A firm that rents out surveying and inspection equipment needs a quadcopter for mapping flights and for watching sites from the air. Customers take it out for a day or a week. Many are not careful: it lands on gravel, skids, rides in vans and comes back dusty or wet. Counter staff must get it ready for the next customer with hand tools.

It normally carries a stabilised camera that looks ahead and straight down. For mapping, a survey camera takes that camera's place. Positions must be good to a few centimetres after processing. Anyone standing beside the aircraft must be able to cut its power with everything closed.

This is a middle-priced professional machine. The maker is a small sheet-metal, machining and plastics shop. It cannot lay up fibre laminates, and the volume will not pay for steel moulds.

| Need | Target or limit |
|---|---|
| Volume | 100 a year |
| Payload, all that hangs below | 0.5 kg, on four M3 screws on a 40 mm circle |
| Free height under the payload mount, standing | 120 mm |
| Take-off mass with full payload | 5 kg at most |
| Flight time per charge | 27 min |
| Battery voltage, to suit the firm's chargers | 21.6 V nominal |
| Draw in hover with the normal camera | 500 W |
| Square swept by the turning propellers | 1.0 m at most, for the landing pad |
| Transport case, propellers off | 650 x 650 x 400 mm inside |
| Weather | IP53, -10 to +50 °C |
| Skidding landing on one foot | 30 N sideways, no lasting bend |
| Change of a propeller or any leg | 10 min, hand tools |

---

## What 27 minutes asks of the rotors

I budget 4.1 kg with the normal camera, a 95 g gimbal. With 0.5 kg in its place that becomes 4.5 kg, or 44 N. Ideal hover power is T^1.5/√(2ρA). I assume 63% for the propellers and 80% for motors and controllers, and add 15 W for electronics. A 21.6 V, 15 Ah pack holds 324 Wh.

| Propeller | Hover at 4.5 kg | Charge used in 27 min | Verdict |
|---|---|---|---|
| 12 in | 703 W | 98% | no reserve |
| 15 in | 566 W | 79% | enough for 27 min, but with the normal camera and 0.1 kg of leads it would draw 511 W, over the 500 W allowed |
| 16 in | 531 W | 74% | chosen |
| 18 in | 474 W | 66% | at the 1.0 m limit the tips pass 86 mm apart and the arms grow from 350 to 384 mm; the same arm section keeps only (350/384)³ = 76% of its stiffness |

With 16 in propellers and rotors 350 mm from the centre, neighbouring axes are 495 mm apart. The tips clear each other by 89 mm, and the swept square is 495 + 406 = 901 mm.

Each motor must hold 11 N in hover and is meant to give 23 N, which would make total thrust 2.1 times the weight. At 400 rpm/V a motor makes 0.024 N m per ampere. A 19 A limit gives 0.45 N m, against a rated 0.4, so full thrust is for short climbs. By the 63% above, 23 N at 5600 rpm takes 0.53 N m, so that limit may allow only 23 x 0.45/0.53 = 19.5 N, or 1.8 times the weight. A thrust test must settle it; I size the frame for 23 N. Each motor turns in two 5 x 13 x 4 ball bearings. The shaft's clip passes the thrust, up to 23 N, to the lower one.

## Rigid arms

Folding arms would pack smaller, but the case does not need them. Without propellers the airframe is 557 mm square. Four hinges would add play and wear in rental use, so nothing folds.

## A plastic skin cannot hold the motors steady

The shop can form polycarbonate but cannot laminate. I compare arms halfway out, at 250 mm from the centre:

| Arm | Result |
|---|---|
| 1.2 mm polycarbonate skin alone | EI about 3 x 10⁷ N mm² |
| Aluminium tube, 25 x 1 | stiff enough, but its 23 mm bore will not take a 25 mm wide speed controller |
| Tapered aluminium box, 0.6 mm | EI about 2.7 x 10⁸, nine times the skin; chosen |

The box is 39 mm wide and 30.5 mm deep at its root, and 15 by 9.6 mm at its tip. At full thrust the root carries 23 x 246 mm = 5.7 N m, which on a section modulus of about 860 mm³ is 7 MPa. 5052-H32 yields at 193 MPa, so stiffness sets the section, not strength.

A 1.2 mm main deck ties the boxes' floors together and a 0.8 mm top deck ties their tops. The two shells close round this frame and keep the weather out.

## Motors on metal, leads through a slope

Screws through polycarbonate would lose their clamp as it creeps. A milled mount therefore straddles each spar tip, and its boss stands 0.5 mm proud of the shell.

The motor plug enters the arm where the skin climbs at 45°. An 8 mm slot cut upright there would measure 8/cos 45° = 11.3 mm along the skin, too long for a standard grommet. A level ledge formed in the ramp gives the grommet a flat seat.

## Propellers that stay on

Two pins drive each propeller. They also key the washer under a wedge-lock pair, so the lock has a seat that cannot turn. The M6 nut is tightened to 5 N m. All four studs are right-handed, so on two rotors the drag tends to loosen the nut; the wedge-lock pair has to hold it.

## Legs that take the skid

A 16 x 1 mm tube sees 30 N x 199 mm = 6.0 N m at its socket, or 36 MPa. It slides into a slit collar closed by one M3 screw, so a bent leg pulls out. The compass sits in the foot of one leg, about 295 mm from the battery's middle. An unbroken lead to the flight controller would mean lifting the battery tray to change that leg, so the lead parts at a plug inside the leg's top. Below the plug, 143 mm of lead is coiled into 68 mm of height. That lets the leg down by 75 mm, and 58 mm is enough to bare the plug.

## Camera on soft mounts

Four silicone dampers of 0.6 N/mm carry the camera plate. It bounces at 11 Hz with 0.5 kg, well under the rotors' 64 Hz in hover, and sags 4.9/2.4 = 2 mm. Pins catch the plate if the rubber tears.

The bought gimbal tilts from 25° above level to straight down, which covers both views the brief asks for, and gives an estimated 0.004 N m on each axis. In level flight the roll axis works hardest, because the pitch motor sits to one side: about 50 g, some 4.5 mm off the axis, needs 0.002 N m.

## Power, heat and leads

Four controllers at 19 A, and 2 A for the electronics with both regulators at their limits, make 78 A. The pack is rated at 90 A. The main plug is rated at 70 A continuous and 140 A peak, so full thrust must stay brief. A latching button in the nose works the main switch on the power board.

The controllers lie on the spar floors. A 50 mm fan draws air in under the belly and drives it through the spars and out below the motors. At an estimated 2 l/s, 50 W warm it by 50/(1.2 x 1005 x 0.002) = 21 K.

Phase leads run inside the arms. The gimbal's supply lead has a loop under the power board for the dampers' travel.

## Pieces at 100 a year

| Pieces | Material | Process, and what it asks |
|---|---|---|
| Two shells, canopy | PC | vacuum-formed over raised tools, routed, painted; 6° draft, side holes drilled in a jig |
| Decks, spars, spar floors, battery tray, antenna shelf, camera and data plates | aluminium 5052-H32 | laser-cut, bent where needed; room for the punch |
| Motor mounts, leg sockets | aluminium 6061-T6 | milled; 4 mm inside corners |
| Legs | aluminium 6061-T6 | sawn from drawn tube, notched |
| Prop adapters | aluminium 7075-T6 | turned, then drilled |
| Prop washers and nuts | aluminium 6061-T6 | turned |
| Avionics shelf | phenolic laminate | routed |
| Puck cradle | ASA | printed on its back, so layers run up the wall |
| Power board | FR4 | four copper layers |
| Battery and receiver pads | EPDM rubber, foam | laser-cut |

Motors, propellers, controllers, gimbal, battery, radio, receivers, antennas, fan and connectors are bought.

## Assembly and service

1. Fit out the lower shell and bond in the main deck.
2. Lay the phase leads in each spar floor, then close the box with its spar and motor mount.
3. Set the spars on the deck, fix them with sixteen rivet nuts, and add the top deck.
4. Lower the upper shell over the four motor mounts and bond it.
5. Fit legs, motors and speed controllers.
6. Stack power board, avionics shelf and battery tray through the 168 mm hatch.
7. Fit battery, canopy, antenna and propellers.

For a battery change, two screws free the canopy, and the pack lifts out once its straps and plug are off. Motor screws are reached from below, behind a peel-off screen.

## Check against the brief

The model that follows doesn't yet have the radio stop, the stronger cooling and the other changes asked for in and below this table; all must be in it before any aircraft is released.

| Target | Verdict |
|---|---|
| 0.5 kg on a 40 mm circle | met in steady flight, with dampers rated for 0.6 kg; at full thrust the plate would sag 2.0 x 2.1 = 4.2 mm, but its pins stop it at 4 mm, so the soft mount is lost there; longer pins must leave room for the sag and the bounce |
| 120 mm under the mount | met: 139 mm below the damper pins |
| 5 kg | to be weighed on the first aircraft: 4.5 kg by estimate; leads may add 0.1 kg, and thicker spars and the other changes will add some more |
| 27 min | to be tested; 74% of the charge by sum |
| 21.6 V | met: 6 cells x 3.6 V |
| 500 W | to be tested, with all the other changes in; 464 W by sum, and (511 - 15) x 15/16 + 15 = 480 W if the leads add their 0.1 kg |
| 1.0 m square | met: 901 mm |
| Case | met: 557 x 557 mm in 650 x 650, and 346 mm high in 400 even with the propeller nuts on |
| IP53 | to be tested; the fan's screened inlet, the motor seats and the canopy gasket are the doubtful places |
| -10 to +50 °C | to be tested at -10 °C; missed at +50 °C, where the air leaves at about 71 °C by the sum above, which is hard on battery and controllers. The fan and its openings must pass twice the air, 4 l/s, to halve that rise, and each arm needs a further outlet between controller and spar tip, as the tips' 4 x 15 x 9.6 = 576 mm² would choke it. Two things have to be worked out: room for the fan, since a 60 mm one won't go into the 56 mm between dampers and posts, and how large an outlet each arm can spare without losing stiffness. The test has to show pack and controllers within their makers' limits; new and wider openings may let in more rain |
| 30 N on a foot | leg met at 36 of 240 MPa; frame to be tested, estimated at 98 of 193 MPa |
| 10 min changes | propellers and all four legs to be timed, the compass leg with its plug joined and its compass calibrated |
| Centimetre positions | to be tested against surveyed ground points; the PPK receiver must log each exposure, and the lead for that from the survey camera isn't in the model yet |
| Power cut from outside | met by the nose button with the rotors stopped; missed while they turn, as the button lies only 107 mm below the propellers' plane, so they must be disarmed first. A hand-held radio stop, kept where people stand, must therefore work the main switch too. With the rotors turning on the ground, a press or a lost signal has to cut the power; in the air neither may. What tells the stop that the aircraft has left the ground has to be worked out, with a place for its receiver, and that changeover must be tested |
| Middle price | not costed; to be done before release |

Two weak spots remain. In a worse skid the frame yields before the leg does, which is the costlier way round. A weaker leg has to be worked out, which holds 30 N but gives way before the frame's 30 x 193/98 = 59 N. I also estimate airframe vibration modes at 79 to 91 Hz, above the 64 Hz of hover but within the speeds of a climb. To clear the 93 Hz of full thrust, the arms need more than (93/79)² = 1.4 times the stiffness, so thicker spars must be drawn. The propellers must be balanced, and the first airframe tap-tested.

design.py (build123d, millimetres) builds the pieces and their assembly, and ends with product, the parts list, where each made piece names the folder of its shop programs. Its other words: bodies: what moves as one, the first standing still; joins: how the copies of a body hold; joints: a tree, each at 0 in the pose drawn; holds_by: the pair that keeps a setting, or hand, or load; cables: drawn only; order: each copy with the way it comes from, and how far; show: about six seconds of the product at work; in_place: wound, tied or threaded where it sits; yearly: how many are made in a year; spec: the ratings, loads, sizes and flows of such a product; drives: what moves each axis; tools: tool points with their payload; balances: it walks, flies, swims or balances. Part 1 of 3:

FILE: design.py
"""Quadcopter for survey and surveillance: two shells bonded round an aluminium frame, on four 16 inch rotors, with a three-axis camera gimbal."""

import functools
import math

from build123d import *


# ---- Skeleton. The nose is -x. Along an arm, u runs outward from the centre and v across it.
ARM = 350  # centre to rotor axis
ARMS = (-45, 45, 135, 225)  # headings of arms 1 to 4; rotors 1 and 3 turn anticlockwise, 2 and 4 clockwise
BLADES = (0, -25, 32, 96)
SEAM = 244  # plane in which the shells meet
LEG_U = 175

# ---- Shells. Heights count from the seam. A curve is a list of (radius, turn) for arcs and (length, 0) for straights.
WALL = 1.2  # formed over raised tools, so that the inside, which meets the frame, is the exact face
DRAFT = 6
FLANGE = 6
ROOT_R = 2  # between wall and flange
TOP_EDGE_R, BELLY_EDGE_R = 5, 4
WAIST, WAIST_HALF = 109, 29  # centre to the flat side wall, and half of that flat
ARM_EDGE = [(120, 38), (1350, 5.5)]  # from the waist to the neck
PAD_R, PAD_TOP = 25, 27
DOME = 71
TOP = [(700, -4.5), (115, -34.5), (150, 9), (95, 25), (1650, 4.5)]  # from the crown to the neck
RAMP_FOOT_R, RAMP_SLOPE, RAMP_CREST_R = 8, 45, 7  # from the neck up to the pad
BELLY, BELLY_FLAT = 81, 52
BOWL_R, BOWL_SLOPE = 92, 61
ARM_FLOOR = 19  # the flat that carries a leg socket
ARM_KEEL = [(45, 0), (80, 11), (500, -11), (90, 0)]  # from that flat to the tip
HATCH, HATCH_R = 168, 45
KEY_HOLE, SCREEN_D, SCREEN_T = 32, 38, 0.3  # way for the motor screws and their key; cooling air leaves here through a dust screen
FAN_X, VENT_D, VENT_SCREEN_D = 10, 42, 48  # cooling air is drawn in under the power board
LEAD_U, LEAD_SLOT, PHASE_PITCH = 316, (8, 16), 3.5  # where the motor is plugged into the arm
LEAD_LIP, LEAD_SQUEEZE, LEAD_CHAMFER = 1, 0.3, 0.5  # of the grommet there: its lips, how far each side of its bore gives to the plug, and the lead-in
LEDGE_Z, LEDGE = 18, (20, 28)  # a level ledge in the ramp seats that grommet: its height, and its size at the seam
NICHE_U, NICHE_D = 305, 36.5  # the ledge runs on into a round niche
LEDGE_EDGE_R, LEDGE_ROOT_R, LEDGE_CAP, LEDGE_CAP_R = 2.7, 1, 2, 1.5  # the niche's floor takes the cap off, so that the seat is one face
PHASE_D, POWER_D, MAIN_D, SIGNAL_D, COAX_D = 2.2, 3, 5, 1.5, 2.5  # 18, 16 and 10 AWG silicone wire; 28 AWG looms; RG316
BELLY_LEAD_X, TAIL_LEAD_Z, GROMMET_HOLE = -46, -34, 8
BUTTON_Z, BUTTON_HOLE = -31, 16.5  # the power button, in the nose

# ---- Canopy
CANOPY_WALL = 1.2
NUT_HEAD = 0.8  # of a rivet nut
CANOPY_SIDE_GAP, CANOPY_TOP_GAP = NUT_HEAD, 2.1  # the second is the squeezed gasket
CANOPY_EDGE_R = 4
CANOPY_HEM, CANOPY_REACH = 32, 143
CANOPY_SCREW_Z, PAINT_T = 41, 0.04  # the screws' heads bear on the paint
CANOPY_SCREWS = (-90, 90)
GASKET_W, GASKET_T = 4, 3
RIVET_NUT_HOLE = 5

# ---- Holes
M3_CLEAR, M25_CLEAR, PRESS_NUT_HOLE = 3.4, 2.9, 4.2
M3_WASHER = (3.2, 7, 0.5)  # ISO 7089

DECK_T, TOP_DECK_T, SPAR_T = 1.2, 0.8, 0.6
DECK_Z = SEAM - ARM_FLOOR + WALL  # underside
DECK_TOP = DECK_Z + DECK_T
BOND_GAP = 0.1  # filled with adhesive
DECK_INSET, DECK_REACH = 5.8, 197  # its fingers lie on the arms' floors
DECK_RIM_INSET, DECK_RIM_REACH, TOP_DECK_INSET, TOP_DECK_REACH = 3.1, 128, 2.8, 135  # the decks' rims are bonded to the side walls with elastic adhesive
DECK_WELL, DECK_WELL_R = (134, 166), 44
SPAR_U, SPAR_HALF, SPAR_TOP = (104, 336), 7.5, 7.8  # root and tip; half width and height from the seam at the tip
SPAR_TAPER, SPAR_DROOP, SPAR_RISE = 3, 1.5, 6  # degrees: of the sides, of the top, and of the floor beyond its kink
SPAR_KINK, SPAR_NOTCH, SPAR_LAP = 195, 2, 8
SPAR_HEM = [(290, -2.5), (SPAR_U[1], -1.5)]  # the sides' lower edges rise, so that the punch clears them at the narrow end
BLIND_D, BLIND_HOLE, RIVET_RISE, ROOT_RIVET_U, TIP_RIVET_U, TOP_RIVETS = 2.4, 2.5, 4.4, 112, 330, [(118, 12), (118, -12)]
DECK_NUT_HOLE = 5.1
MOUNT_D, MOUNT_H, MOUNT_BORE, MOUNT_FLOOR = 36, 12, 31, 3.5
MOUNT_BOSS_D, MOUNT_PROUD, MOUNT_PLAY = 32, 0.5, 0.3  # the boss stands through the shell, so that the motor is screwed to metal
MOUNT_PILOT = (12.9, 10, 1)  # outside, inside and height; it enters the motor's base
MOUNT_CHEEK_U, MOUNT_CHEEK_T, MOUNT_CHEEK_DROP, MOUNT_CHEEK_H = 324, 2, 4.5, 30
CUTTER_R = 4  # inside corners of milled pieces

# ---- Legs
LEG_D, LEG_WALL, LEG_CHAMFER = 16, 1, 0.4
FOOT_D, FOOT_H, FOOT_SOLE, FOOT_R, FOOT_GRIP, FOOT_LEAD = 19, 11, 3.5, 2, 0.6, 0.6
SADDLE_U, SADDLE_HALF, SADDLE_T, CHEEK_H, CHEEK_T = (152, 198), (25, 18.5), 2.5, 10.5, 1.5  # the half widths lie between the cheeks
SADDLE_Z = SEAM - ARM_FLOOR - NUT_HEAD  # top face; it bears on the heads of four rivet nuts
COLLAR_D, COLLAR_H, COLLAR_BORE, COLLAR_LEAD = 20, 23, 16.1, 0.5
FIN_T = 3
LUG_REACH, LUG_W = 17.5, 11
SLIT, RELIEF, SLIT_END = 1.5, 1, -4  # the relief frees the jaws from the saddle
CLAMP_X, CLAMP_Z = -13.5, -17  # from the leg's axis and the saddle's top
SOCKET_HOLES = [(x, side * v) for x, v in ((14, 8), (-12, 9.5)) for side in (1, -1)]  # from the leg's axis
LEG_PIN_X, LEG_PIN_L, LEG_NOTCH = 6.4, 6, 5.5  # a pin in a notch keeps the leg, and the compass in it, from turning
LEG_LEAD_X = -1  # way for the compass's lead and its plug
LEG_L = SADDLE_Z - SADDLE_T - FOOT_SOLE
COMPASS, COMPASS_Z, COMPASS_ARM = (13.6, 40), 12, 2
COMPASS_JACK, COMPASS_NOSE, COMPASS_PLUG_L, COMPASS_PLUG_Z = (7, 12), (5, 5), 10, 176  # the compass's lead parts here, inside the leg's top
COMPASS_COIL = (5, 4, 17)  # radius, turns and pitch of the lead below that plug; it lets the leg down by 75

# ---- Motor: 3515 outrunner, four M3 on a 25 mm circle
MOTOR_D, MOTOR_H, MOTOR_FOOT_D, MOTOR_PCD = 42.5, 37.5, 35.5, 25
BASE_H, BASE_FLOOR, TUBE_D, TUBE_H = 8, 6, 16, 29
SHAFT_D, SHAFT_STUB = 5, 3
BEARING_D, BEARING_W, RACE_D, BEARING_Z = 13, 4, 7.6, (2, 25)  # 695ZZ
STATOR_D, STACK, STACK_Z, SLOTS, POLES = 35, 15, 11, 12, 14
BELL_WALL, BELL_ROOF, BELL_TOP_D, AIR_GAP, WINDOWS = 1.25, 4.5, 35, 0.3, 6
LEAD_Z = 5.5

# ---- Propeller and its adapter: M6 stud; two drive pins 12 mm apart carry the torque either way round, and key the washer on which a wedge-lock pair holds the nut
ADAPTER_D, ADAPTER_H, ADAPTER_PCD, ADAPTER_CHAMFER = 24, 11, 16, 0.4
ADAPTER_SINK_D, ADAPTER_SINK = 5, 5
PILOT_DEPTH, PILOT_LEAD = 4, 0.3
STUD_D, STUD_L, STUD_THREAD, STUD_CHAMFER = 6, 16, 11.5, 0.7
PIN_D, PIN_L, PIN_PITCH, PIN_DEPTH, PIN_DRILL, PIN_DRILLED, PIN_GRIP = 3, 10, 12, 5.5, 2.8, 6.5, 0.03
PROP_D, HUB_D, HUB_T = 406, 26, 3
BLADE = [  # radius, chord, sweep, rise, angle, thickness
    (7, 19, 0, 0, 0, 2.2), (13, 22, 0, 0.1, 1.5, 2.6), (20, 23, 0, 1.2, 10, 3), (30, 28, 0, 3.7, 22, 3.3), (43, 35, 0, 5.2, 24, 3.4), (60, 39, 0, 4.8, 20, 3.3),
    (91, 41, 0, 3.9, 13.7, 3), (126, 36, 0, 3, 10, 2.5), (165, 26.5, 0, 2.2, 7.7, 1.8), (190, 16, -1, 2, 6.7, 1.3), (PROP_D / 2, 5, -3, 2, 6.2, 0.8)]
WASHER_D, WASHER_BORE, WASHER_T, WASHER_CHAMFER = 18, 6.2, 2, 0.5
PIN_HOLE = 3.1  # in hub and washer
LOCK_WASHER = (6.5, 10.8, 1.8)  # DIN 25201-4, M6
NUT_D, NUT_FLATS, NUT_H, NUT_BARREL, NUT_TIP_D = 13, 12, 19, 6, 4  # tightened to 5 N m with a socket
NUT_THREAD, NUT_DRILLED, NUT_CORE = 11, 14, 5
TOMMY_D, TOMMY_Z = 2.5, 12.5
MOTOR_Z = SEAM + PAD_TOP + MOUNT_PROUD

# ---- Data plate and antenna
LABEL, LABEL_T, LABEL_Z, LABEL_MARGIN, LABEL_HOLE = (52, 32), 1, -43.5, 3.2, 2.1
SHEET, BEND_R, TRAY_T = 2, 2, 1.5  # aluminium sheet; the last is that of battery tray and camera plate
SHELF_W, SHELF_REACH, SHELF_BACK, SHELF_CORNER_R = 50, 149, 27, 1.5
SHELF_SCREW_Y, SHELF_SCREW_Z = 19, 23
ANTENNA_X, ANTENNA_D, ANTENNA_TOP_D, ANTENNA_H, ANTENNA_BAND = 128, 26, 21, 62, 17
SMA_D, SMA_PITCH, SMA_HOLE, SMA_L, SMA_NUT_T = 6.35, 0.706, 6.5, 11, 2  # SMA bulkhead, 1/4-36
SHELF_Z = SEAM + WALL + SHEET  # top face

# ---- Gimbal
GIMBAL_X, GIMBAL_H, GIMBAL_TILT = -38, 50, 30  # yaw axis; lens axis to mounting face; how far the lens looks down
GIMBAL_HOLES = [(x, y) for x in (-9, 9) for y in (-9, 9)]
GIMBAL_SHAFT, GIMBAL_PLAY, GIMBAL_GAP = 3, 0.04, 0.4
GIMBAL_WELL, GIMBAL_BOSS_D, GIMBAL_BEARING, GIMBAL_BEARING_Z = (18.6, 6), 7.6, (6, 2.5), (0, 3)  # diameter and depth; MR63ZZ
GIMBAL_STATOR, GIMBAL_SLOTS, GIMBAL_POLES, GIMBAL_RING_D = (14, 3), 9, 12, 18
YAW_D, YAW_Z, ROLL_D, ROLL_X, PITCH_D, PITCH_Y = 32, (30, 37), 30, (18, 23, 36), 22, 24
CAMERA, CAMERA_R, LENS_D, LENS_REACH, GLASS_D = (28, 30, 26), 6, 19, 25, 14
DAMPER_D, DAMPER_H, DAMPER_WALL, DAMPER_NECK, DAMPER_LIP = 14, 15, 1, 7, (10, 1.5)  # 0.6 N/mm each: 23 Hz with the gimbal, 11 Hz with 500 g
DAMPERS = [(GIMBAL_X + x, y) for x in (-14, 14) for y in (-24, 24)]
KEEPER_D, KEEPER_HEAD, KEEPER_SLACK, KEEPER_GRIP = 2.5, (9, 2), 4, 0.1  # a pin through each damper catches the plate if the rubber tears
CAMERA_PLATE, CAMERA_PLATE_R, PAYLOAD_PCD = (50, 62), 9, 40  # four M3 take a payload in the gimbal's place
CAMERA_PLATE_Z = SEAM - BELLY - DAMPER_H - TRAY_T  # underside
CAMERA_Z = CAMERA_PLATE_Z - GIMBAL_H

# ---- Power board and avionics
FLOOR_Z = SEAM - BELLY + WALL
POSTS = [(x, y) for x in (-40, 40) for y in (-29, 29)]
LOW_POST, HIGH_POST, TRAY_POST, POST_STUD = 15, 10, 35, 6  # stacked, they tie the belly to the battery tray
BOARD, BOARD_T, BOARD_R, BOARD_NOTCH, BOARD_HOLE = 90, 1.6, 5, (7, 13), 3.5
BOARD_Z = FLOOR_Z + LOW_POST
OUTLET_X, OUTLET_Y, XT60_PITCH = 37, 16, 7.2  # XT60 sockets
XT60, XT60_NOSE, XT60_PLUG_L, PLUG_GRIP = (8, 15.6, 8.2), (7, 13.4, 6), 16, 0.04
XT60_PIN_HOLE, XT60_TABS, XT60_TAB_SLOT = 2.7, [(6, -6.75), (6, 6.75)], (1.7, 0.6)
INLET_X, INLET_Y, INLET_PITCH, INLET_HOLE = -23, -38, 14, 4.4  # pads of the battery lead
FEEDS_X = {"pilot": 4, "fan": -9.5, "radio": -20, "button": -31}  # plugs on the board's far edge
AVIONICS, AVIONICS_T, AVIONICS_R, AVIONICS_CUT = (100, 160), 1.6, 20, (-10, -34)
AVIONICS_Z = BOARD_Z + BOARD_T + HIGH_POST  # underside
UNITS_Z = AVIONICS_Z + AVIONICS_T
CARRIER, CUBE = (95, 44, 17), (38, 38, 14)
CARRIER_HOLES = [(x, y) for x in (-30, 30) for y in (-16, 16)]
CUBE_HOLES, CUBE_SINK = [(x, y) for x in (-14, 14) for y in (-14, 14)], 11
PORTS = {"rotor 1": (41, -12), "rotor 2": (41, 12), "rotor 3": (-41, 12), "rotor 4": (-41, -12), "gimbal": (-41, 0), "compass": (41, 0),
         "power": (28, 12), "receiver": (28, -12), "puck": (-28, 12), "radio": (-28, 0)}
RADIO, RADIO_Y = (70, 55, 16), 52
RADIO_HOLES = [(x, y) for x in (-28, 28) for y in (-13, 19)]
RADIO_PLUGS, RADIO_AERIALS = (-16, -2, 12), (20, -20)  # y of control, video and supply; x of the aerial plugs
DIPOLE, DIPOLE_Z = (40, 8, 1), -50
RECEIVER, RECEIVER_AT, TAPE_T = (56, 45, 15), (17, -55.5), 1
RECEIVER_PLUGS = (10, -6)  # y of its data and aerial plugs
ESC, ESC_U, ESC_SINK, ESC_EAR = (50, 25, 9.5), 124, 1.5, 10  # it lies on the spar's floor, which takes its heat
ESC_SCREWS, ESC_PLUG_U, ESC_SOCKET_H = [(94, 8.5), (94, -8.5)], 103, 2  # screws and plug are in reach from the hatch
PHASE_PLUG, PHASE_NOSE, PHASE_SOCKET_H = (5.4, 13.6, 7.5), (3.8, 12, 4), 6.5  # keyed three-pole plugs
PHASE_PEGS, PHASE_PEG_HOLE, PHASE_TAIL = 8, 2, 2.5
PUCK_D, PUCK_H, PUCK_SCREW_X, PUCK_Y, PUCK_Z = 50, 15, 12, 68, SEAM + 41
CRADLE_T, CRADLE_W, CRADLE_Y, CRADLE_FOOT = 2, 36, (46, 80), (72, 16, 2.5)
CRADLE_HOLES = [(x, 55) for x in (-30, 30)]

# ---- Battery
BATTERY, CELL_D, CELLS, BATTERY_BOARD = (138, 80, 75), 22, (6, 3), 10  # the protection board lies along one side
TRAY, TRAY_WING, TRAY_CORNER_R = (158, 100), (84, 132), 4  # it passes the hatch with 5 to spare at each end
TRAY_WINDOW, TRAY_WINDOW_X = (50, 44), 30
TRAY_STOP_X, TRAY_STOP_W, TRAY_STOP_H, TRAY_RELIEF = 70.5, 50, 12, 2  # the pack stands between two upturned tabs
TRAY_HOLES = [(x, y) for x in (-74, 74) for y in (-45, 45)]
TRAY_Z = DECK_TOP  # underside
PAD, PAD_T, PAD_X = (12, 76), 3, 62  # two strips hold the pack clear of the screws' heads, and let the air under it
STRAP_X, STRAP_W, STRAP_T, STRAP_SLOT = 54, 20, 1.2, (23, 3)
MAIN_AT, MAIN_PLUG, MAIN_EARS, MAIN_SCREWS, MAIN_PITCH = (-16, -57), (27, 14, 12), (44, 14, 3), 36, 14  # the battery's panel socket
MAIN_CUPS, MAIN_PLUG_H = 9, 22
BATTERY_LEAD_X = 38  # the leads leave the pack beside the strap, well away from their plug
BATTERY_Z = TRAY_Z + TRAY_T + PAD_T

# ---- Fan, 50 x 10, and power button, 16 mm
FAN, FAN_T, FAN_PITCH, FAN_HOLE, FAN_BORE, FAN_HUB, FAN_BLADES, FAN_STRUT = 50, 10, 40, 4.3, 47.2, 25, 7, (3.8, 2)
BUTTON_D, BUTTON_HEAD, BUTTON_FACE, BUTTON_TRAVEL, BUTTON_THREAD, BUTTON_DEPTH, BUTTON_TAB, BUTTON_NUT = 16, (18, 2), 12, 2.5, 15, 26, 7, (18, 3)

UP = (Align.CENTER, Align.CENTER, Align.MIN)
DOWN = (Align.CENTER, Align.CENTER, Align.MAX)
LEAN = math.radians(DRAFT)


# ---------------------------------------------------------------- the airframe's form
def way(degrees):
    return Vector(math.cos(math.radians(degrees)), math.sin(math.radians(degrees)))


def walk(start, heading, steps, out=0.0):
    """Tangent arcs and straights from start, moved to their left by out."""
    edges, here = [], Vector(start) + way(heading + 90) * out
    for size, turn in steps:
        if turn:
            there = here + way(heading + turn / 2) * 2 * (size - out * math.copysign(1, turn)) * way(abs(turn) / 2).Y
            edges.append(Edge.make_tangent_arc(here, way(heading), there))
        else:
            there = here + way(heading) * size
            edges.append(Edge.make_line(here, there))
        here, heading = there, heading + turn
    return edges


def arm_side():
    """From the middle of the waist to the pad, which the neck's arc meets at a tangent."""
    steps = [(WAIST_HALF, 0), *ARM_EDGE]
    heading = sum(turn for _, turn in steps) - 45
    neck = walk(way(45) * WAIST, -45, steps)[-1] @ 1 - Vector(ARM, 0)
    radius = (neck.length**2 - PAD_R**2) / (2 * (PAD_R - neck.dot(way(heading + 90))))
    centre = neck + way(heading + 90) * radius
    return [*steps, (radius, math.degrees(math.atan2(centre.Y, centre.X)) - 90 - heading)]


def plan(out, z=0, heading=45):
    """The outline of the walls where they meet the flange, grown by out."""
    waist, *side = walk(way(45) * WAIST, -45, arm_side(), out)
    end = side[-1] @ 1
    pad = Edge.make_three_point_arc(end, (ARM + PAD_R + out, 0), (end.X, -end.Y))
    arm = [Edge.make_line(waist @ 0 * 2 - waist @ 1, waist @ 1), *side, pad, *(e.mirror(Plane.XZ) for e in side[::-1])]
    return Wire([e.rotate(Axis.Z, heading - 90 * k).translate((0, 0, z)) for k in range(4) for e in arm])


def inset(z):
    """How far the draft has drawn the wall in at z."""
    return (abs(z) - WALL) * math.tan(LEAN)


def profile(side, out):
    """The section along an arm, over the top (side 1) or under the belly (-1), grown by out."""
    if side < 0:
        knee = (BELLY - ARM_FLOOR) / (1 - way(BOWL_SLOPE).X) - BOWL_R
        return walk((0, -BELLY), 0, [(BELLY_FLAT, 0), (BOWL_R, BOWL_SLOPE), (knee, -BOWL_SLOPE), *ARM_KEEL], -out)
    steps = [*TOP, (RAMP_FOOT_R, RAMP_SLOPE - sum(turn for _, turn in TOP))]
    rise = PAD_TOP - (walk((0, DOME), 0, steps)[-1] @ 1).Y - RAMP_CREST_R * (1 - way(RAMP_SLOPE).X)
    return walk((0, DOME), 0, [*steps, (rise / way(RAMP_SLOPE).Y, 0), (RAMP_CREST_R, -RAMP_SLOPE), (4 * PAD_R, 0)], out)


def height(side, out, u):
    """Where that section lies at u."""
    edge = next(e for e in profile(side, out) if (e @ 1).X >= u)
    return edge.find_intersection_points(Axis((u, 0, 0), (0, 1, 0)))[0].Y


def section(side, out):
    edges = profile(side, out)
    first, last = edges[0] @ 0, edges[-1] @ 1
    face = Face(Wire([*edges, *Wire.make_polygon([last, (last.X, -5 * side), (0, -5 * side), first], close=False).edges()]))
    return face if face.normal_at().Z > 0 else -face


@functools.cache
def spun(side, out):
    return Solid.revolve(Plane.XZ * section(side, out), 360, Axis.Z).rotate(Axis.Z, 45)


@functools.cache
def hull(side, out, top_out, edge_r):
    """Drafted walls, cut off by the revolved top or belly, with a blend between them."""
    with BuildPart() as body:
        add(Solid.make_loft([plan(out / math.cos(LEAN) - (h - WALL) * math.tan(LEAN), side * h) for h in (-4, BELLY + 7)], ruled=True))
        add(spun(side, top_out), mode=Mode.INTERSECT)
        rims = [e for f in body.faces() if abs(abs(f.normal_at().Z) - math.sin(LEAN)) < 1e-3 for e in f.edges()]
        fillet([e for e in rims if rims.count(e) == 1 and side * e.center().Z > 0], edge_r)
    return body.part


def with_ledges(top, out):
    """The upper hull with a level seat for each lead grommet, half proud of the ramp and half sunk in it, grown by out."""
    level, grow, edge_r, root_r = LEDGE_Z + out, out / math.cos(LEAN), LEDGE_EDGE_R + out, LEDGE_ROOT_R - out
    with BuildPart() as ledge:
        with BuildSketch():
            SlotOverall(LEDGE[1] + 2 * grow, LEDGE[0] + 2 * grow, rotation=90)
        extrude(amount=level + LEDGE_CAP, taper=DRAFT)
        fillet(ledge.edges().group_by(Axis.Z)[-1], LEDGE_CAP_R)
    with BuildPart() as niche:
        with Locations((0, 0, level)):
            Cone(*(NICHE_D / 2 - grow + (out + h) * math.tan(LEAN) for h in (0, PAD_TOP)), PAD_TOP, rotation=(0, 0, 180), align=UP)
        fillet(niche.edges().sort_by(Axis.Z)[0], root_r)
    with BuildPart() as body:
        add(top)
        for feature, u, mode, r in ((ledge, LEAD_U, Mode.ADD, root_r), (niche, NICHE_U, Mode.SUBTRACT, edge_r)):
            with Locations(on_arms((u, 0))):
                add(feature.part, mode=mode)
            fillet(body.edges(Select.NEW), r)
    return body.part


@functools.cache
def skin(side, out, plate=2 * ARM):
    """One face of a shell, as a solid on a square plate: the outside (out 0) or the inside (out -WALL)."""
    level = side * (WALL + out)
    with BuildPart() as body:
        form = hull(side, out, out, (TOP_EDGE_R if side > 0 else BELLY_EDGE_R) + out)
        add(with_ledges(form, out) if side > 0 else form)
        with BuildSketch(Plane.XY.offset(level)):
            Rectangle(plate, plate)
        extrude(amount=-side * (10 - 2 * out))
        fillet(max(body.faces().filter_by_position(Axis.Z, level - 0.01, level + 0.01), key=lambda f: f.area).inner_wires().edges(), ROOT_R - out)
    return body.part


def on_wall(heading, z, out=0.0):
    """The plane of the flat side wall that faces heading, z from the seam; its normal points outward."""
    normal = way(heading) * math.cos(LEAN) + Vector(0, 0, math.copysign(math.sin(LEAN), z))
    return Plane(way(heading) * (WAIST - inset(z)) + Vector(0, 0, z) + normal * out, way(heading + 90), normal)


def on_arms(*spots):
    """The places (u, v) on all four arms."""
    return [Rot(0, 0, heading) * Pos(u, v) for heading in ARMS for u, v in spots]


MOTOR_HOLES = [tuple(way(a) * MOTOR_PCD / 2)[:2] for a in (45, 135, 225, 315)]
ADAPTER_HOLES = [tuple(way(a) * ADAPTER_PCD / 2)[:2] for a in (45, 135, 225, 315)]
PAYLOAD_HOLES = [(GIMBAL_X + x, y) for x, y, _ in (way(a) * PAYLOAD_PCD / 2 for a in (0, 90, 180, 270))]
FAN_HOLES = [(FAN_X + x * FAN_PITCH / 2, y * FAN_PITCH / 2) for x in (-1, 1) for y in (-1, 1)]
MAIN_HOLES = [(MAIN_AT[0] + side * MAIN_SCREWS / 2, MAIN_AT[1]) for side in (1, -1)]
LEG_LEAD = Rot(0, 0, ARMS[COMPASS_ARM - 1]) * Pos(LEG_U + LEG_LEAD_X, 0)
LEG_HOLES = [(LEG_U + x, y) for x, y in SOCKET_HOLES]
LABEL_HOLES = [(x * (LABEL[0] / 2 - LABEL_MARGIN), y * (LABEL[1] / 2 - LABEL_MARGIN)) for x in (-1, 1) for y in (-1, 1)]
LABEL_SEAT = on_wall(-90, LABEL_Z)
SHELF_SEATS = [on_wall(0, SHELF_SCREW_Z).location * Pos(y, 0) for y in (-SHELF_SCREW_Y, SHELF_SCREW_Y)]
CANOPY_SEATS = [on_wall(heading, CANOPY_SCREW_Z).location for heading in CANOPY_SCREWS]
BUTTON_SEAT = on_wall(180, BUTTON_Z).location
TAIL_SEAT = on_wall(0, TAIL_LEAD_Z).location
CANOPY_OUT = CANOPY_SIDE_GAP + CANOPY_WALL


# ---------------------------------------------------------------- airframe
def make_upper_shell():
    """Its origin is the middle of the seam. The four motor mounts locate it."""
    with BuildPart() as shell:
        add(skin(1, 0))
        add(skin(1, -WALL, 2 * ARM + 20), mode=Mode.SUBTRACT)
        extrude(Face(plan(FLANGE, -2 * WALL)), amount=2 * DOME, dir=(0, 0, 1), mode=Mode.INTERSECT)
        with BuildSketch(Plane.XY.offset(2 * ROOT_R + WALL)):
            RectangleRounded(HATCH, HATCH, HATCH_R)
            with Locations(on_arms((ARM, 0))):
                Circle((MOUNT_BOSS_D + MOUNT_PLAY) / 2)
            with Locations(on_arms((LEAD_U, 0))):
                SlotOverall(LEAD_SLOT[1], LEAD_SLOT[0], rotation=90)
        extrude(amount=DOME, mode=Mode.SUBTRACT)
        with Locations(CANOPY_SEATS):
            Cylinder(RIVET_NUT_HOLE / 2, 4 * WALL, mode=Mode.SUBTRACT)
        with Locations(SHELF_SEATS):
            Cylinder(M3_CLEAR / 2, 4 * WALL, mode=Mode.SUBTRACT)
    return shell.part


def make_lower_shell():
    """Its origin is the middle of the seam. The sixteen deck nuts locate it."""
    with BuildPart() as shell:
        add(skin(-1, 0))
        add(skin(-1, -WALL, 2 * ARM + 20), mode=Mode.SUBTRACT)
        extrude(Face(plan(FLANGE, 2 * WALL)), amount=2 * BELLY, dir=(0, 0, -1), mode=Mode.INTERSECT)
        with BuildSketch():
            for d, spots in ((M3_CLEAR, [*POSTS, *FAN_HOLES]), (DECK_NUT_HOLE, on_arms(*LEG_HOLES)), (DAMPER_NECK, DAMPERS), (GROMMET_HOLE, [(BELLY_LEAD_X, 0), LEG_LEAD]),
                             (KEY_HOLE, on_arms((ARM, 0))), (VENT_D, [(FAN_X, 0)])):
                with Locations(spots):
                    Circle(d / 2)
        extrude(amount=-2 * BELLY, mode=Mode.SUBTRACT)
        with Locations([LABEL_SEAT.location * Pos(x, y) for x, y in LABEL_HOLES]):
            Cylinder(LABEL_HOLE / 2, 3 * WALL, mode=Mode.SUBTRACT)
        for d, seat in ((GROMMET_HOLE, TAIL_SEAT), (BUTTON_HOLE, BUTTON_SEAT)):
            with Locations(seat):
                Cylinder(d / 2, 4 * WALL, mode=Mode.SUBTRACT)
    return shell.part


def canopy_inside():
    return hull(1, CANOPY_SIDE_GAP, CANOPY_TOP_GAP, CANOPY_EDGE_R - CANOPY_WALL)


def make_canopy():
    """It laps the upper shell, and has the same origin."""
    with BuildPart() as canopy:
        add(hull(1, CANOPY_OUT, CANOPY_TOP_GAP + CANOPY_WALL, CANOPY_EDGE_R))
        with BuildSketch(Plane.XY.offset(CANOPY_HEM)):
            Circle(CANOPY_REACH)
        extrude(amount=DOME, mode=Mode.INTERSECT)
        add(canopy_inside(), mode=Mode.SUBTRACT)
        with Locations(CANOPY_SEATS):
            Cylinder(M3_CLEAR / 2, 4 * WALL, mode=Mode.SUBTRACT)
    return canopy.part


def make_canopy_gasket():
    """Foam strip round the hatch, at its free thickness."""
    with BuildPart() as gasket:
        with BuildSketch():
            RectangleRounded(HATCH + 2 * GASKET_W + 2, HATCH + 2 * GASKET_W + 2, HATCH_R + GASKET_W + 1)
            RectangleRounded(HATCH + 2, HATCH + 2, HATCH_R + 1, mode=Mode.SUBTRACT)
        extrude(amount=2 * DOME)
        add(spun(1, GASKET_T), mode=Mode.INTERSECT)
        add(spun(1, 0), mode=Mode.SUBTRACT)
    return gasket.part


def slope(degrees):
    return math.tan(math.radians(degrees))


def spar_half(u):
    return SPAR_HALF + (SPAR_U[1] - u) * slope(SPAR_TAPER)


def spar_top(u):
    return SPAR_TOP + (SPAR_U[1] - u) * slope(SPAR_DROOP)


def spar_floor(u):
    """The underside of the spar's floor, from the seam."""
    return DECK_TOP - SEAM + max(u - SPAR_KINK, 0) * slope(SPAR_RISE)


def on_spar(u, v=0):
    """A place on the spar's top."""
    return Pos(u, v, spar_top(u)) * Rot(0, SPAR_DROOP, 0)


def beside_spar(u, side):
    """The place of a rivet on the spar's side, in the middle of the lap; its z points outward."""
    z = spar_floor(u) + RIVET_RISE
    return Plane((u, side * spar_half(u + (spar_top(u) - z) * slope(SPAR_DROOP)), z), z_dir=way(side * (90 - SPAR_TAPER))).location


ROOT_RIVETS, TIP_RIVETS = ([beside_spar(u, side) for side in (1, -1)] for u in (ROOT_RIVET_U, TIP_RIVET_U))
PHASE_SOCKET_U = LEAD_U - (LEDGE_Z - WALL / 2 - spar_top(LEAD_U)) * slope(SPAR_DROOP)  # the plug leans with the spar's top, into the middle of its grommet
FLOOR_INSET = SPAR_T + BOND_GAP  # the floor lies between the spar's sides
SPAR_SIDE = [(SPAR_U[0], spar_floor(0) + BOND_GAP), (SPAR_KINK, spar_floor(0) + BOND_GAP), *SPAR_HEM]  # its lower edge
FLOOR_RUNS = [(SPAR_U[0], SPAR_KINK - SPAR_NOTCH), (SPAR_KINK + SPAR_NOTCH, SPAR_U[1])]
FLOOR_TONGUE = ESC_U - ESC[0] / 2 - ESC_EAR


def channel(level, start, end, less, legs):
    """A tapered U from u = start to end. Its back follows level(u), and is less narrower a side than the spar; its legs rise if they are positive."""
    run = Vector(end - start, 0, level(end) - level(start))
    back = Plane((start, 0, level(start)), x_dir=run, z_dir=run.cross(Vector(0, legs, 0)))
    with BuildPart() as bent:
        for depth, mode in ((0, Mode.ADD), (SPAR_T, Mode.SUBTRACT)):
            wide, narrow = (spar_half(u) - less - depth for u in (start, end))
            with BuildPart(mode=mode) as block:
                with BuildSketch(back.offset(depth)):
                    Polygon((0, -wide), (run.length, -narrow), (run.length, narrow), (0, wide), align=None)
                extrude(amount=abs(legs))
                fillet(block.faces().sort_by(Axis(back.origin, back.z_dir))[0].edges().sort_by(SortBy.LENGTH)[-2:], 2 * SPAR_T - depth)
    return bent.part


def make_arm_spar():
    """Top and sides of the box. Like its floor it has the shells' origin, and x is u."""
    with BuildPart() as spar:
        add(channel(spar_top, SPAR_U[0] - 2, SPAR_U[1] + 2, 0, -2 * ARM_FLOOR))
        with BuildSketch(Plane.XZ):
            Polygon(*SPAR_SIDE, (SPAR_U[1], PAD_TOP), (SPAR_U[0], PAD_TOP), align=None)
        extrude(amount=PAD_R, both=True, mode=Mode.INTERSECT)
        with Locations(*ROOT_RIVETS, *TIP_RIVETS, *[on_spar(u, v) for u, v in TOP_RIVETS]):
            Cylinder(BLIND_HOLE / 2, 4 * SPAR_T, mode=Mode.SUBTRACT)
        with Locations([on_spar(PHASE_SOCKET_U, side * PHASE_PEGS / 2) for side in (1, -1)]):
            Cylinder(PHASE_PEG_HOLE / 2, 4 * SPAR_T, mode=Mode.SUBTRACT)
    return spar.part


def floor_holes():
    with BuildSketch() as holes:
        for d, spots in ((DECK_NUT_HOLE, LEG_HOLES), (M3_CLEAR, ESC_SCREWS), (GROMMET_HOLE, [(LEG_U + LEG_LEAD_X, 0)])):
            with Locations(spots):
                Circle(d / 2)
    return holes.sketch


def floor_neck():
    """Half the floor's width at the kink, where its flanges are notched."""
    return spar_half(SPAR_KINK) - FLOOR_INSET - 3 * SPAR_T


def make_spar_floor():
    """Closes the box: it lies on the deck as far as the leg, and rises from there with the arm's keel."""
    with BuildPart() as floor:
        for start, end in FLOOR_RUNS:
            add(channel(spar_floor, start, end, FLOOR_INSET, SPAR_LAP))
        with BuildSketch(Plane.XZ):
            under = [(u, spar_floor(u)) for u in (SPAR_KINK - 2 * SPAR_NOTCH, SPAR_KINK, SPAR_KINK + 2 * SPAR_NOTCH)]
            tilts = (0, SPAR_RISE / 2, SPAR_RISE)
            over = [tuple(Vector(p) + way(90 + tilt) * SPAR_T / way(tilt % SPAR_RISE).X)[:2] for p, tilt in zip(under, tilts)]
            Polygon(*under, *over[::-1], align=None)
        extrude(amount=floor_neck(), both=True)
        with Locations((FLOOR_TONGUE, 0, spar_floor(0))):  # under the speed controller's ears
            Box(SPAR_U[0] - FLOOR_TONGUE, ESC[1] + 2, SPAR_T, align=(Align.MIN, Align.CENTER, Align.MIN))
        extrude(floor_holes(), amount=-ARM_FLOOR, mode=Mode.SUBTRACT)
        with Locations(*ROOT_RIVETS, *TIP_RIVETS):
            Cylinder(BLIND_HOLE / 2, 6 * SPAR_T, mode=Mode.SUBTRACT)
    return floor.part


def make_main_deck():
    """Ties the four spars' floors together, and carries the battery tray."""
    with BuildPart() as deck:
        with BuildSketch() as outline:
            for less, reach in ((DECK_INSET, DECK_REACH), (DECK_RIM_INSET, DECK_RIM_REACH)):
                with BuildSketch():
                    add(Face(plan(-less)))
                    Circle(reach, mode=Mode.INTERSECT)
            RectangleRounded(*DECK_WELL, DECK_WELL_R, mode=Mode.SUBTRACT)
            for d, spots in ((DECK_NUT_HOLE, on_arms(*LEG_HOLES)), (PRESS_NUT_HOLE, [*on_arms(*ESC_SCREWS), *TRAY_HOLES]), (GROMMET_HOLE, [LEG_LEAD])):
                with Locations(spots):
                    Circle(d / 2, mode=Mode.SUBTRACT)
        extrude(outline.sketch, amount=DECK_T, dir=(0, 0, 1))
    return deck.part


def top_deck_outline():
    with BuildSketch() as outline:
        add(Face(plan(-TOP_DECK_INSET)))
        Circle(TOP_DECK_REACH, mode=Mode.INTERSECT)
        RectangleRounded(HATCH, HATCH, HATCH_R, mode=Mode.SUBTRACT)
        with Locations(on_arms(*TOP_RIVETS)):
            Circle(BLIND_HOLE / 2, mode=Mode.SUBTRACT)
    return outline.sketch


def make_top_deck():
    """Ties the spars' tops together round the hatch; its corners are bent down to lie on them."""
    with BuildPart() as deck:
        extrude(top_deck_outline(), amount=PAD_TOP, dir=(0, 0, 1))
        for lift, mode in ((TOP_DECK_T, Mode.INTERSECT), (0, Mode.SUBTRACT)):
            for u in (SPAR_U[0], ARM):
                with BuildSketch(Plane.XY.offset(spar_top(u) + lift)):
                    Rectangle(2 * u, 2 * u, rotation=45)
            loft(ruled=True, mode=mode)
    return deck.part


def make_motor_mount():
    """A cup on two cheeks that straddle the spar's tip. Its origin is the motor's seat; x points outward."""
    seat = PAD_TOP + MOUNT_PROUD
    shoulder = MOUNT_PROUD + WALL + BOND_GAP

    def cheeks(end):
        for side in (1, -1):
            corners = [(u - ARM, side * (spar_half(u) + BOND_GAP + t)) for u, t in ((MOUNT_CHEEK_U, 0), (end, 0), (end, MOUNT_CHEEK_T), (MOUNT_CHEEK_U, MOUNT_CHEEK_T))]
            yield corners[::side]

    with BuildPart() as mount:
        with BuildSketch(Plane.XY.offset(-MOUNT_H)) as root:
            Circle(MOUNT_D / 2)
            for corners in cheeks(ARM):
                Polygon(*corners, align=None)
            fillet(root.vertices().filter_by_position(Axis.X, -MOUNT_D / 2, 0), CUTTER_R)
        extrude(amount=MOUNT_H - shoulder)
        with BuildSketch(Plane.XY.offset(-MOUNT_CHEEK_DROP)):  # the cheeks' tops stay under the shell's ramp
            Circle(MOUNT_D)
            Circle(MOUNT_D / 2, mode=Mode.SUBTRACT)
        extrude(amount=MOUNT_CHEEK_DROP, mode=Mode.SUBTRACT)
        Cylinder(MOUNT_BOSS_D / 2, shoulder, align=DOWN)
        with BuildSketch(Plane.XY.offset(-MOUNT_H)):
            for corners in cheeks(SPAR_U[1]):
                Polygon(*corners, align=None)
        extrude(amount=MOUNT_H - MOUNT_CHEEK_H)
        with Locations((0, 0, -MOUNT_FLOOR)):
            Cylinder(MOUNT_BORE / 2, MOUNT_H, align=DOWN, mode=Mode.SUBTRACT)
        with BuildSketch():
            Circle(MOUNT_PILOT[0] / 2)
            Circle(MOUNT_PILOT[1] / 2, mode=Mode.SUBTRACT)
        extrude(amount=MOUNT_PILOT[2])
        with Locations(MOTOR_HOLES):
            Hole(M3_CLEAR / 2, MOUNT_FLOOR)
        with Locations([Pos(-ARM, 0, -seat) * rivet for rivet in TIP_RIVETS]):
            Cylinder(BLIND_HOLE / 2, 3 * MOUNT_CHEEK_T, mode=Mode.SUBTRACT)
    return mount.part


def make_data_plate():
    with BuildPart() as plate:
        with BuildSketch():
            RectangleRounded(*LABEL, LABEL_T)
            with Locations(LABEL_HOLES):
                Circle(LABEL_HOLE / 2, mode=Mode.SUBTRACT)
        extrude(amount=LABEL_T)
    return plate.part


def make_antenna_shelf():
    """An angle that stands on the tail's flange; it has the shells' origin."""
    heel, back = Vector(WAIST, WALL), way(90 + DRAFT)
    inner = heel + Vector(SHEET * math.tan(math.pi / 4 - LEAN / 2), SHEET)
    with BuildPart() as shelf:
        with BuildSketch(Plane.XZ) as angle:
            top = heel + back * SHELF_BACK
            with BuildLine():
                Polyline(heel, (SHELF_REACH, heel.Y), (SHELF_REACH, inner.Y), inner, top + way(DRAFT) * SHEET, top, close=True)
            make_face()
            fillet(angle.vertices().sort_by_distance(inner)[0], BEND_R)
            fillet(angle.vertices().sort_by_distance(heel)[0], BEND_R + SHEET)
        extrude(amount=SHELF_W / 2, both=True)
        ends = shelf.edges().filter_by(lambda e: abs(e.length - SHEET) < 0.01)
        fillet(ends, SHELF_CORNER_R)
        with Locations((ANTENNA_X, 0, WALL)):
            Cylinder(SMA_HOLE / 2, 4 * SHEET, mode=Mode.SUBTRACT)
        with Locations(SHELF_SEATS):
            Cylinder(M3_CLEAR / 2, 4 * SHEET, mode=Mode.SUBTRACT)
    return shelf.part


# ---------------------------------------------------------------- legs
def make_leg_socket():
    """Its origin is on the leg's axis, in the saddle's top; x points outward."""
    def saddle(out):
        inner, outer = ((u - LEG_U, half + out) for u, half in zip(SADDLE_U, SADDLE_HALF))
        return [inner, (inner[0], -inner[1]), (outer[0], -outer[1]), outer]

    with BuildPart() as socket:
        with BuildSketch(Plane.XY.offset(-SADDLE_T)):
            Polygon(*saddle(CHEEK_T), align=None)
        extrude(amount=SADDLE_T + CHEEK_H)
        with BuildSketch():
            Polygon(*saddle(0), align=None)
        extrude(amount=CHEEK_H, mode=Mode.SUBTRACT)
        with BuildSketch(Plane.XY.offset(-SADDLE_T)) as collar:
            Circle(COLLAR_D / 2)
            Rectangle(SADDLE_U[1] - LEG_U, FIN_T, align=(Align.MIN, Align.CENTER))
            Rectangle(LUG_REACH, LUG_W, align=(Align.MAX, Align.CENTER))
            fillet(collar.vertices().filter_by_position(Axis.X, -COLLAR_D / 2, COLLAR_D / 2), CUTTER_R)
        extrude(amount=-COLLAR_H)
        with Locations((0, 0, -SADDLE_T)):
            Cylinder(COLLAR_BORE / 2, COLLAR_H, align=DOWN, mode=Mode.SUBTRACT)
        chamfer(socket.faces().sort_by(Axis.Z)[0].inner_wires().edges(), COLLAR_LEAD)
        with Locations((SLIT_END, 0, -SADDLE_T)):
            Box(COLLAR_H, SLIT, 3 * COLLAR_H, align=(Align.MAX, Align.CENTER, Align.CENTER), mode=Mode.SUBTRACT)
            Box(COLLAR_H, 2 * COLLAR_D, RELIEF, align=(Align.MAX, Align.CENTER, Align.MAX), mode=Mode.SUBTRACT)
        for d, spots in ((M3_CLEAR, SOCKET_HOLES), (GROMMET_HOLE, [(LEG_LEAD_X, 0)]), (PIN_D - PIN_GRIP, [(LEG_PIN_X, 0)])):
            with Locations(spots):
                Hole(d / 2, SADDLE_T)
        with Locations(Pos(CLAMP_X, 0, CLAMP_Z) * Rot(90, 0, 0)):
            Cylinder(M3_CLEAR / 2, LUG_W, mode=Mode.SUBTRACT)
    return socket.part


def make_leg():
    with BuildPart() as leg:
        with BuildSketch():
            Circle(LEG_D / 2)
            Circle(LEG_D / 2 - LEG_WALL, mode=Mode.SUBTRACT)
        extrude(amount=LEG_L)
        chamfer([end.outer_wire().edge() for end in leg.faces().filter_by(Plane.XY)], LEG_CHAMFER)
        with BuildSketch(Plane.YZ):
            with Locations((0, LEG_L)):
                SlotOverall(2 * LEG_NOTCH, PIN_D, rotation=90)
        extrude(amount=LEG_D, mode=Mode.SUBTRACT)
    return leg.part


def make_compass():
    """A potted board in a round sleeve; its lead leaves at the top."""
    with BuildPart() as compass:
        Cylinder(COMPASS[0] / 2, COMPASS[1], align=UP)
        chamfer(compass.edges().filter_by(GeomType.CIRCLE), 1)
    return compass.part


def make_compass_jack():
    """Its mouth is z = 0; the compass's coiled lead comes in from below."""
    (d, length), (nose, depth) = COMPASS_JACK, COMPASS_NOSE
    return turned((0, -length), (d / 2, -length), (d / 2, 0), (nose / 2, 0), (nose / 2, -depth), (0, -depth))


def make_compass_plug():
    """Its shoulder bears on z = 0; the foam sleeve round it fills the leg's bore, and slides out as the leg is drawn down."""
    nose, bore, tip = (COMPASS_NOSE[0] + PLUG_GRIP) / 2, (LEG_D + PLUG_GRIP) / 2 - LEG_WALL, 0.5 - COMPASS_NOSE[1]
    return turned((0, tip), (nose, tip), (nose, 0), (bore, 0), (bore, COMPASS_PLUG_L), (0, COMPASS_PLUG_L))

def make_foot():
    """At its free size; it stretches over the leg."""
    with BuildPart() as foot:
        Cylinder(FOOT_D / 2, FOOT_H, align=UP)
        fillet(foot.edges().sort_by(Axis.Z)[0], FOOT_R)
        with Locations((0, 0, FOOT_H)):
            Hole((LEG_D - FOOT_GRIP) / 2, FOOT_H - FOOT_SOLE)
        chamfer(foot.faces().sort_by(Axis.Z)[-1].inner_wires().edges(), FOOT_LEAD)
    return foot.part


# ---------------------------------------------------------------- rotors
def turned(*points):
    """A revolve about z of the outline (radius, z)."""
    with BuildPart() as body:
        with BuildSketch(Plane.XZ):
            with BuildLine():
                Polyline(*points, close=True)
            make_face()
        revolve(axis=Axis.Z)
    return body.part


def make_motor_base():
    """Stands on z = 0; the leads leave toward -x."""
    rim, seat, low, high = MOTOR_D / 2, BEARING_D / 2, BEARING_Z[0] + BEARING_W, BEARING_Z[1]
    with BuildPart() as base:
        add(turned((seat, 0), (MOTOR_FOOT_D / 2, 0), (rim, BASE_H / 2), (rim, BASE_H), (rim - BELL_WALL, BASE_H), (rim - BELL_WALL, BASE_FLOOR), (TUBE_D / 2, BASE_FLOOR),
                   (TUBE_D / 2, TUBE_H), (seat, TUBE_H), (seat, high), (seat - 1, high), (seat - 1, low), (seat, low)))
        with Locations((-rim, 0, LEAD_Z)):  # sleeve of the phase leads
            Box(2, 3 * PHASE_PITCH, 3.5)
        with Locations(MOTOR_HOLES):
            Cylinder(1.5, BASE_FLOOR - 1, align=UP, mode=Mode.SUBTRACT)
    return base.part


def make_motor_stator():
    with BuildPart() as coil:
        with Locations((STATOR_D / 2 - 4.5, 0, STACK_Z + STACK / 2)):
            Box(6, 4.8, STACK + 5)
        fillet(coil.edges().filter_by(Axis.X), 2)
    with BuildPart() as stator:
        with BuildSketch(Plane.XY.offset(STACK_Z)):
            Circle(STATOR_D / 2)
            Circle(STATOR_D / 2 - 1.2, mode=Mode.SUBTRACT)
            with PolarLocations(STATOR_D / 2, SLOTS, 180 / SLOTS):
                Rectangle(4, 1.8, mode=Mode.SUBTRACT)
            with PolarLocations(STATOR_D / 2 - 4.8, SLOTS):
                Rectangle(8, 2.4)
            Circle(TUBE_D / 2 + 1.6)
            Circle(TUBE_D / 2, mode=Mode.SUBTRACT)
        extrude(amount=STACK)
        with PolarLocations(0, SLOTS):
            add(coil.part)
    return stator.part


def make_motor_bell():
    """With its magnets and its shaft."""
    rim, roof, shaft, clip = MOTOR_D / 2, MOTOR_H - BELL_ROOF, SHAFT_D / 2, BEARING_Z[0]
    with BuildPart() as bell:
        add(turned((0, 0.5), (shaft, 0.5), (shaft, clip - 0.7), (2, clip - 0.7), (2, clip), (shaft, clip), (shaft, TUBE_H), (RACE_D / 2 - 0.3, TUBE_H), (RACE_D / 2 - 0.3, roof),
                   (rim - 2 * BELL_WALL, roof), (rim - BELL_WALL, roof - BELL_WALL), (rim - BELL_WALL, BASE_H + 0.5), (rim, BASE_H + 0.5), (rim, roof - 1), (BELL_TOP_D / 2, MOTOR_H),
                   (shaft, MOTOR_H), (shaft, MOTOR_H + SHAFT_STUB - 0.4), (shaft - 0.4, MOTOR_H + SHAFT_STUB), (0, MOTOR_H + SHAFT_STUB)))
        with BuildSketch(Plane.XY.offset(STACK_Z)):
            with PolarLocations(STATOR_D / 2 + AIR_GAP + 1.2, POLES):
                Rectangle(2.4, 6.4)
        extrude(amount=STACK)
        with BuildSketch(Plane.XY.offset(roof - 3)):  # cooling windows in the shoulder
            with PolarLocations(rim, WINDOWS):
                RectangleRounded(11, 10, 2)
        extrude(amount=MOTOR_H, mode=Mode.SUBTRACT)
        with Locations([(x, y, roof) for x, y in ADAPTER_HOLES]):
            Cylinder(1.25, BELL_ROOF, align=UP, mode=Mode.SUBTRACT)
    return bell.part


def make_bearing_outer_ring():
    """With its balls and shields."""
    return turned((RACE_D / 2 + 0.03, 0.3), (BEARING_D / 2 - 1.2, 0.3), (BEARING_D / 2 - 1.2, 0), (BEARING_D / 2, 0), (BEARING_D / 2, BEARING_W),
                  (BEARING_D / 2 - 1.2, BEARING_W), (BEARING_D / 2 - 1.2, BEARING_W - 0.3), (RACE_D / 2 + 0.03, BEARING_W - 0.3))


def make_bearing_inner_ring():
    return turned((SHAFT_D / 2, 0), (RACE_D / 2, 0), (RACE_D / 2, BEARING_W), (SHAFT_D / 2, BEARING_W))


def make_shaft_clip():
    with BuildPart() as clip:
        Cylinder(4.5, 0.7, align=UP)
        Hole(2)
        Box(5, 3.3, 2, align=(Align.MIN, Align.CENTER, Align.CENTER), mode=Mode.SUBTRACT)
    return clip.part


def phase_section(size, less=0.0):
    """The section of a three-pole plug, with two corners cut as its key."""
    with BuildSketch() as outline:
        Rectangle(size[0] - less, size[1] - less)
        fillet(outline.vertices().group_by(Axis.Y)[0], size[0] / 3)
        chamfer(outline.vertices().group_by(Axis.Y)[-1], size[0] / 3)
    return outline.sketch


def make_lead_grommet():
    """Its bore is at its free size; the motor's plug squeezes it against the slot's edge. Its upper lip bears on z = 0."""
    with BuildPart() as grommet:
        for lip, z, thick in ((LEAD_LIP, 0, LEAD_LIP), (0, -WALL, WALL), (LEAD_LIP, -WALL - LEAD_LIP, LEAD_LIP)):
            with BuildSketch(Plane.XY.offset(z)):
                SlotOverall(LEAD_SLOT[1] + 2 * lip, LEAD_SLOT[0] + 2 * lip, rotation=90)
                offset(phase_section(PHASE_PLUG), -LEAD_SQUEEZE, mode=Mode.SUBTRACT)
            extrude(amount=thick)
        chamfer([edge for end in (0, -1) for edge in grommet.faces().sort_by(Axis.Z)[end].inner_wires().edges()], LEAD_CHAMFER)
    return grommet.part


def make_phase_plug():
    """Its shoulder bears on z = 0."""
    with BuildPart() as plug:
        extrude(phase_section(PHASE_PLUG), amount=PHASE_PLUG[2])
        extrude(phase_section(PHASE_NOSE, -PLUG_GRIP), amount=0.3 - PHASE_NOSE[2])
    return plug.part


def make_phase_socket():
    """It stands on two pegs; its leads leave toward +x."""
    with BuildPart() as socket:
        extrude(phase_section(PHASE_PLUG), amount=PHASE_SOCKET_H)
        extrude(phase_section(PHASE_NOSE).translate((0, 0, PHASE_SOCKET_H)), amount=-PHASE_NOSE[2], mode=Mode.SUBTRACT)
        with GridLocations(0, PHASE_PEGS, 1, 2):
            Cylinder(PHASE_PEG_HOLE / 2 - 0.1, 2 * SPAR_T, align=DOWN)
        with Locations((PHASE_PLUG[0] / 2, 0, PHASE_TAIL)):
            Box(1, 3 * PHASE_PITCH - 1, 3, align=(Align.MIN, Align.CENTER, Align.CENTER))
    return socket.part


def make_prop_adapter():
    rim, stud, tip, pilot, edge = ADAPTER_D / 2, STUD_D / 2, ADAPTER_H + STUD_L, SHAFT_D / 2, ADAPTER_CHAMFER
    with BuildPart() as adapter:
        add(turned((0, PILOT_DEPTH), (pilot, PILOT_DEPTH), (pilot, PILOT_LEAD), (pilot + PILOT_LEAD, 0), (rim - edge, 0), (rim, edge), (rim, ADAPTER_H - edge), (rim - edge, ADAPTER_H),
                   (stud, ADAPTER_H), (stud, tip - STUD_CHAMFER), (stud - STUD_CHAMFER, tip), (0, tip)))
        with Locations([(x, y, ADAPTER_H) for x, y in ADAPTER_HOLES]):
            CounterBoreHole(M25_CLEAR / 2, ADAPTER_SINK_D / 2, ADAPTER_SINK)
        with Locations((-PIN_PITCH / 2, 0, ADAPTER_H), (PIN_PITCH / 2, 0, ADAPTER_H)):
            CounterBoreHole(PIN_DRILL / 2, (PIN_D - PIN_GRIP) / 2, PIN_DEPTH, PIN_DRILLED)
    return adapter.part


def airfoil(radius, chord, sweep, rise, angle, thick):
    """A section of the blade along +x, whose leading edge is at +y."""
    camber = 0.03 * chord * min(angle / 10, 1)
    stations = [(0.5, 0), (0.46, 0.3), (0.35, 0.46), (0.15, 0.5), (-0.15, 0.38), (-0.35, 0.22), (-0.5, 0.08)]
    faces = [[(s * chord, camber * (1 - 4 * s * s) + side * t * thick) for s, t in stations] for side in (1, -1)]
    skin_line = Edge.make_spline([Vector(p) for p in faces[0][::-1] + faces[1][1:]], parameters=[0, 2, 4.5, 8, 10.6, 12.2, 13.2, 14.2, 15.8, 18.4, 21.9, 24.4, 26.4])
    place = Plane((radius, sweep, HUB_T / 2 + rise), (0, way(angle).X, way(angle).Y), (1, 0, 0))
    return place * Wire([skin_line, Edge.make_line(skin_line @ 1, skin_line @ 0)])


@functools.cache
def make_propeller_ccw():
    blade = Solid.make_loft([airfoil(*row) for row in BLADE])
    with BuildPart() as propeller:
        Cylinder(HUB_D / 2, HUB_T, align=UP, rotation=(0, 0, 90))
        with PolarLocations(0, 2):
            add(blade)
        Hole(STUD_D / 2 + 0.05)
        with GridLocations(PIN_PITCH, 0, 2, 1):
            Hole(PIN_HOLE / 2)
    return propeller.part


def make_propeller_cw():
    with BuildPart() as propeller:
        add(mirror(make_propeller_ccw(), Plane.XZ, mode=Mode.PRIVATE))
    return propeller.part


def make_prop_washer():
    """The drive pins keep it from turning under the wedge-lock pair."""
    rim, edge = WASHER_D / 2, WASHER_CHAMFER
    with BuildPart() as washer:
        add(turned((WASHER_BORE / 2, 0), (rim, 0), (rim, WASHER_T - edge), (rim - edge, WASHER_T), (WASHER_BORE / 2, WASHER_T)))
        with GridLocations(PIN_PITCH, 0, 2, 1):
            Hole(PIN_HOLE / 2)
    return washer.part


def make_prop_nut():
    """A pointed nut from hexagon bar."""
    with BuildPart() as nut:
        with BuildSketch(Plane.XZ):
            with BuildLine():
                point = NUT_DRILLED + NUT_CORE / 2 / math.tan(math.radians(59))
                Polyline((NUT_TIP_D / 2, NUT_H), (0, NUT_H), (0, point), (NUT_CORE / 2, NUT_DRILLED), (NUT_CORE / 2, NUT_THREAD), (STUD_D / 2, NUT_THREAD),
                         (STUD_D / 2, 0), (NUT_D / 2, 0), (NUT_D / 2, NUT_BARREL))
                TangentArc((NUT_D / 2, NUT_BARREL), (NUT_TIP_D / 2, NUT_H), tangent=(0, 1))
            make_face()
        revolve(axis=Axis.Z)
        with BuildSketch():
            RegularPolygon(NUT_FLATS / 2, 6, major_radius=False)
        extrude(amount=NUT_H, mode=Mode.INTERSECT)
        with Locations(Pos(0, 0, TOMMY_Z) * Rot(90, 0, 0)):
            Cylinder(TOMMY_D / 2, 2 * NUT_D, mode=Mode.SUBTRACT)
    return nut.part


# ---------------------------------------------------------------- gimbal; the origin of its parts is where the three axes meet
GIMBAL_SEATS = [Plane.XY.offset(YAW_Z[1]), Plane.YZ.offset(ROLL_X[1]), Plane.XZ.offset(CAMERA[1] / 2 + GIMBAL_GAP)]  # mouths of the yaw, roll and pitch motors


def gimbal_well():
    """The room for a motor, round the boss that carries its stator and bearings."""
    rim, boss, seat, depth = GIMBAL_WELL[0] / 2, GIMBAL_BOSS_D / 2, GIMBAL_BEARING[0] / 2, GIMBAL_WELL[1]
    low, high = GIMBAL_BEARING[1], GIMBAL_BEARING_Z[1]
    with BuildPart() as well:
        add(turned((boss, 0), (rim, 0), (rim, depth), (boss, depth)))
        add(turned((0, 0), (seat, 0), (seat, low), (seat - 0.5, low), (seat - 0.5, high), (seat, high), (seat, depth), (0, depth)))
    return well.part


def gimbal_shaft():
    with BuildPart() as shaft:
        with Locations((0, 0, -GIMBAL_GAP)):
            Cylinder((GIMBAL_SHAFT - GIMBAL_PLAY) / 2, GIMBAL_WELL[1], align=UP)
    return shaft.part


def make_gimbal_stator():
    d, stack = GIMBAL_STATOR
    with BuildPart() as stator:
        with Locations((0, 0, GIMBAL_WELL[1] / 2)):
            Cylinder(d / 2, stack)
            Cylinder(d / 2 - 0.5, stack, mode=Mode.SUBTRACT)
            with PolarLocations(d / 2, GIMBAL_SLOTS, 180 / GIMBAL_SLOTS):
                Box(2, 1, stack, mode=Mode.SUBTRACT)
            with PolarLocations((d + GIMBAL_BOSS_D) / 4, GIMBAL_SLOTS):
                Box((d - GIMBAL_BOSS_D) / 2 - 0.6, 1, stack)
                Box(1.9, 2.6, stack + 2)  # coil
            Cylinder(GIMBAL_BOSS_D / 2 + 0.5, stack)
            Hole(GIMBAL_BOSS_D / 2)
    return stator.part


def make_gimbal_rotor():
    """A steel ring lined with magnets; it stands on the link that it turns."""
    with BuildPart() as rotor:
        with BuildSketch(Plane.XY.offset(-GIMBAL_GAP)):
            Circle(GIMBAL_RING_D / 2)
            Circle(GIMBAL_RING_D / 2 - 0.6, mode=Mode.SUBTRACT)
            with PolarLocations(GIMBAL_STATOR[0] / 2 + AIR_GAP + 0.6, GIMBAL_POLES):
                Rectangle(1.2, 3)
        extrude(amount=GIMBAL_WELL[1] - 1)
    return rotor.part


def make_gimbal_bearing():
    d, width = GIMBAL_BEARING
    return turned((GIMBAL_SHAFT / 2, 0), (d / 2, 0), (d / 2, width), (GIMBAL_SHAFT / 2, width))


def make_gimbal_base():
    """Holds the yaw motor and the controller."""
    with BuildPart() as base:
        with Locations((0, 0, YAW_Z[1])):
            Cylinder(YAW_D / 2, GIMBAL_H - YAW_Z[1], align=UP)
            chamfer(base.edges().sort_by(Axis.Z)[0], 1.5)
        add(GIMBAL_SEATS[0] * gimbal_well(), mode=Mode.SUBTRACT)
        with Locations([(x, y, GIMBAL_H) for x, y in GIMBAL_HOLES]):
            Cylinder(1.25, 5.5, align=DOWN, mode=Mode.SUBTRACT)
        with Locations((BELLY_LEAD_X - GIMBAL_X, 0, GIMBAL_H)):  # its plug
            Box(4, 6, 3, align=UP)
    return base.part
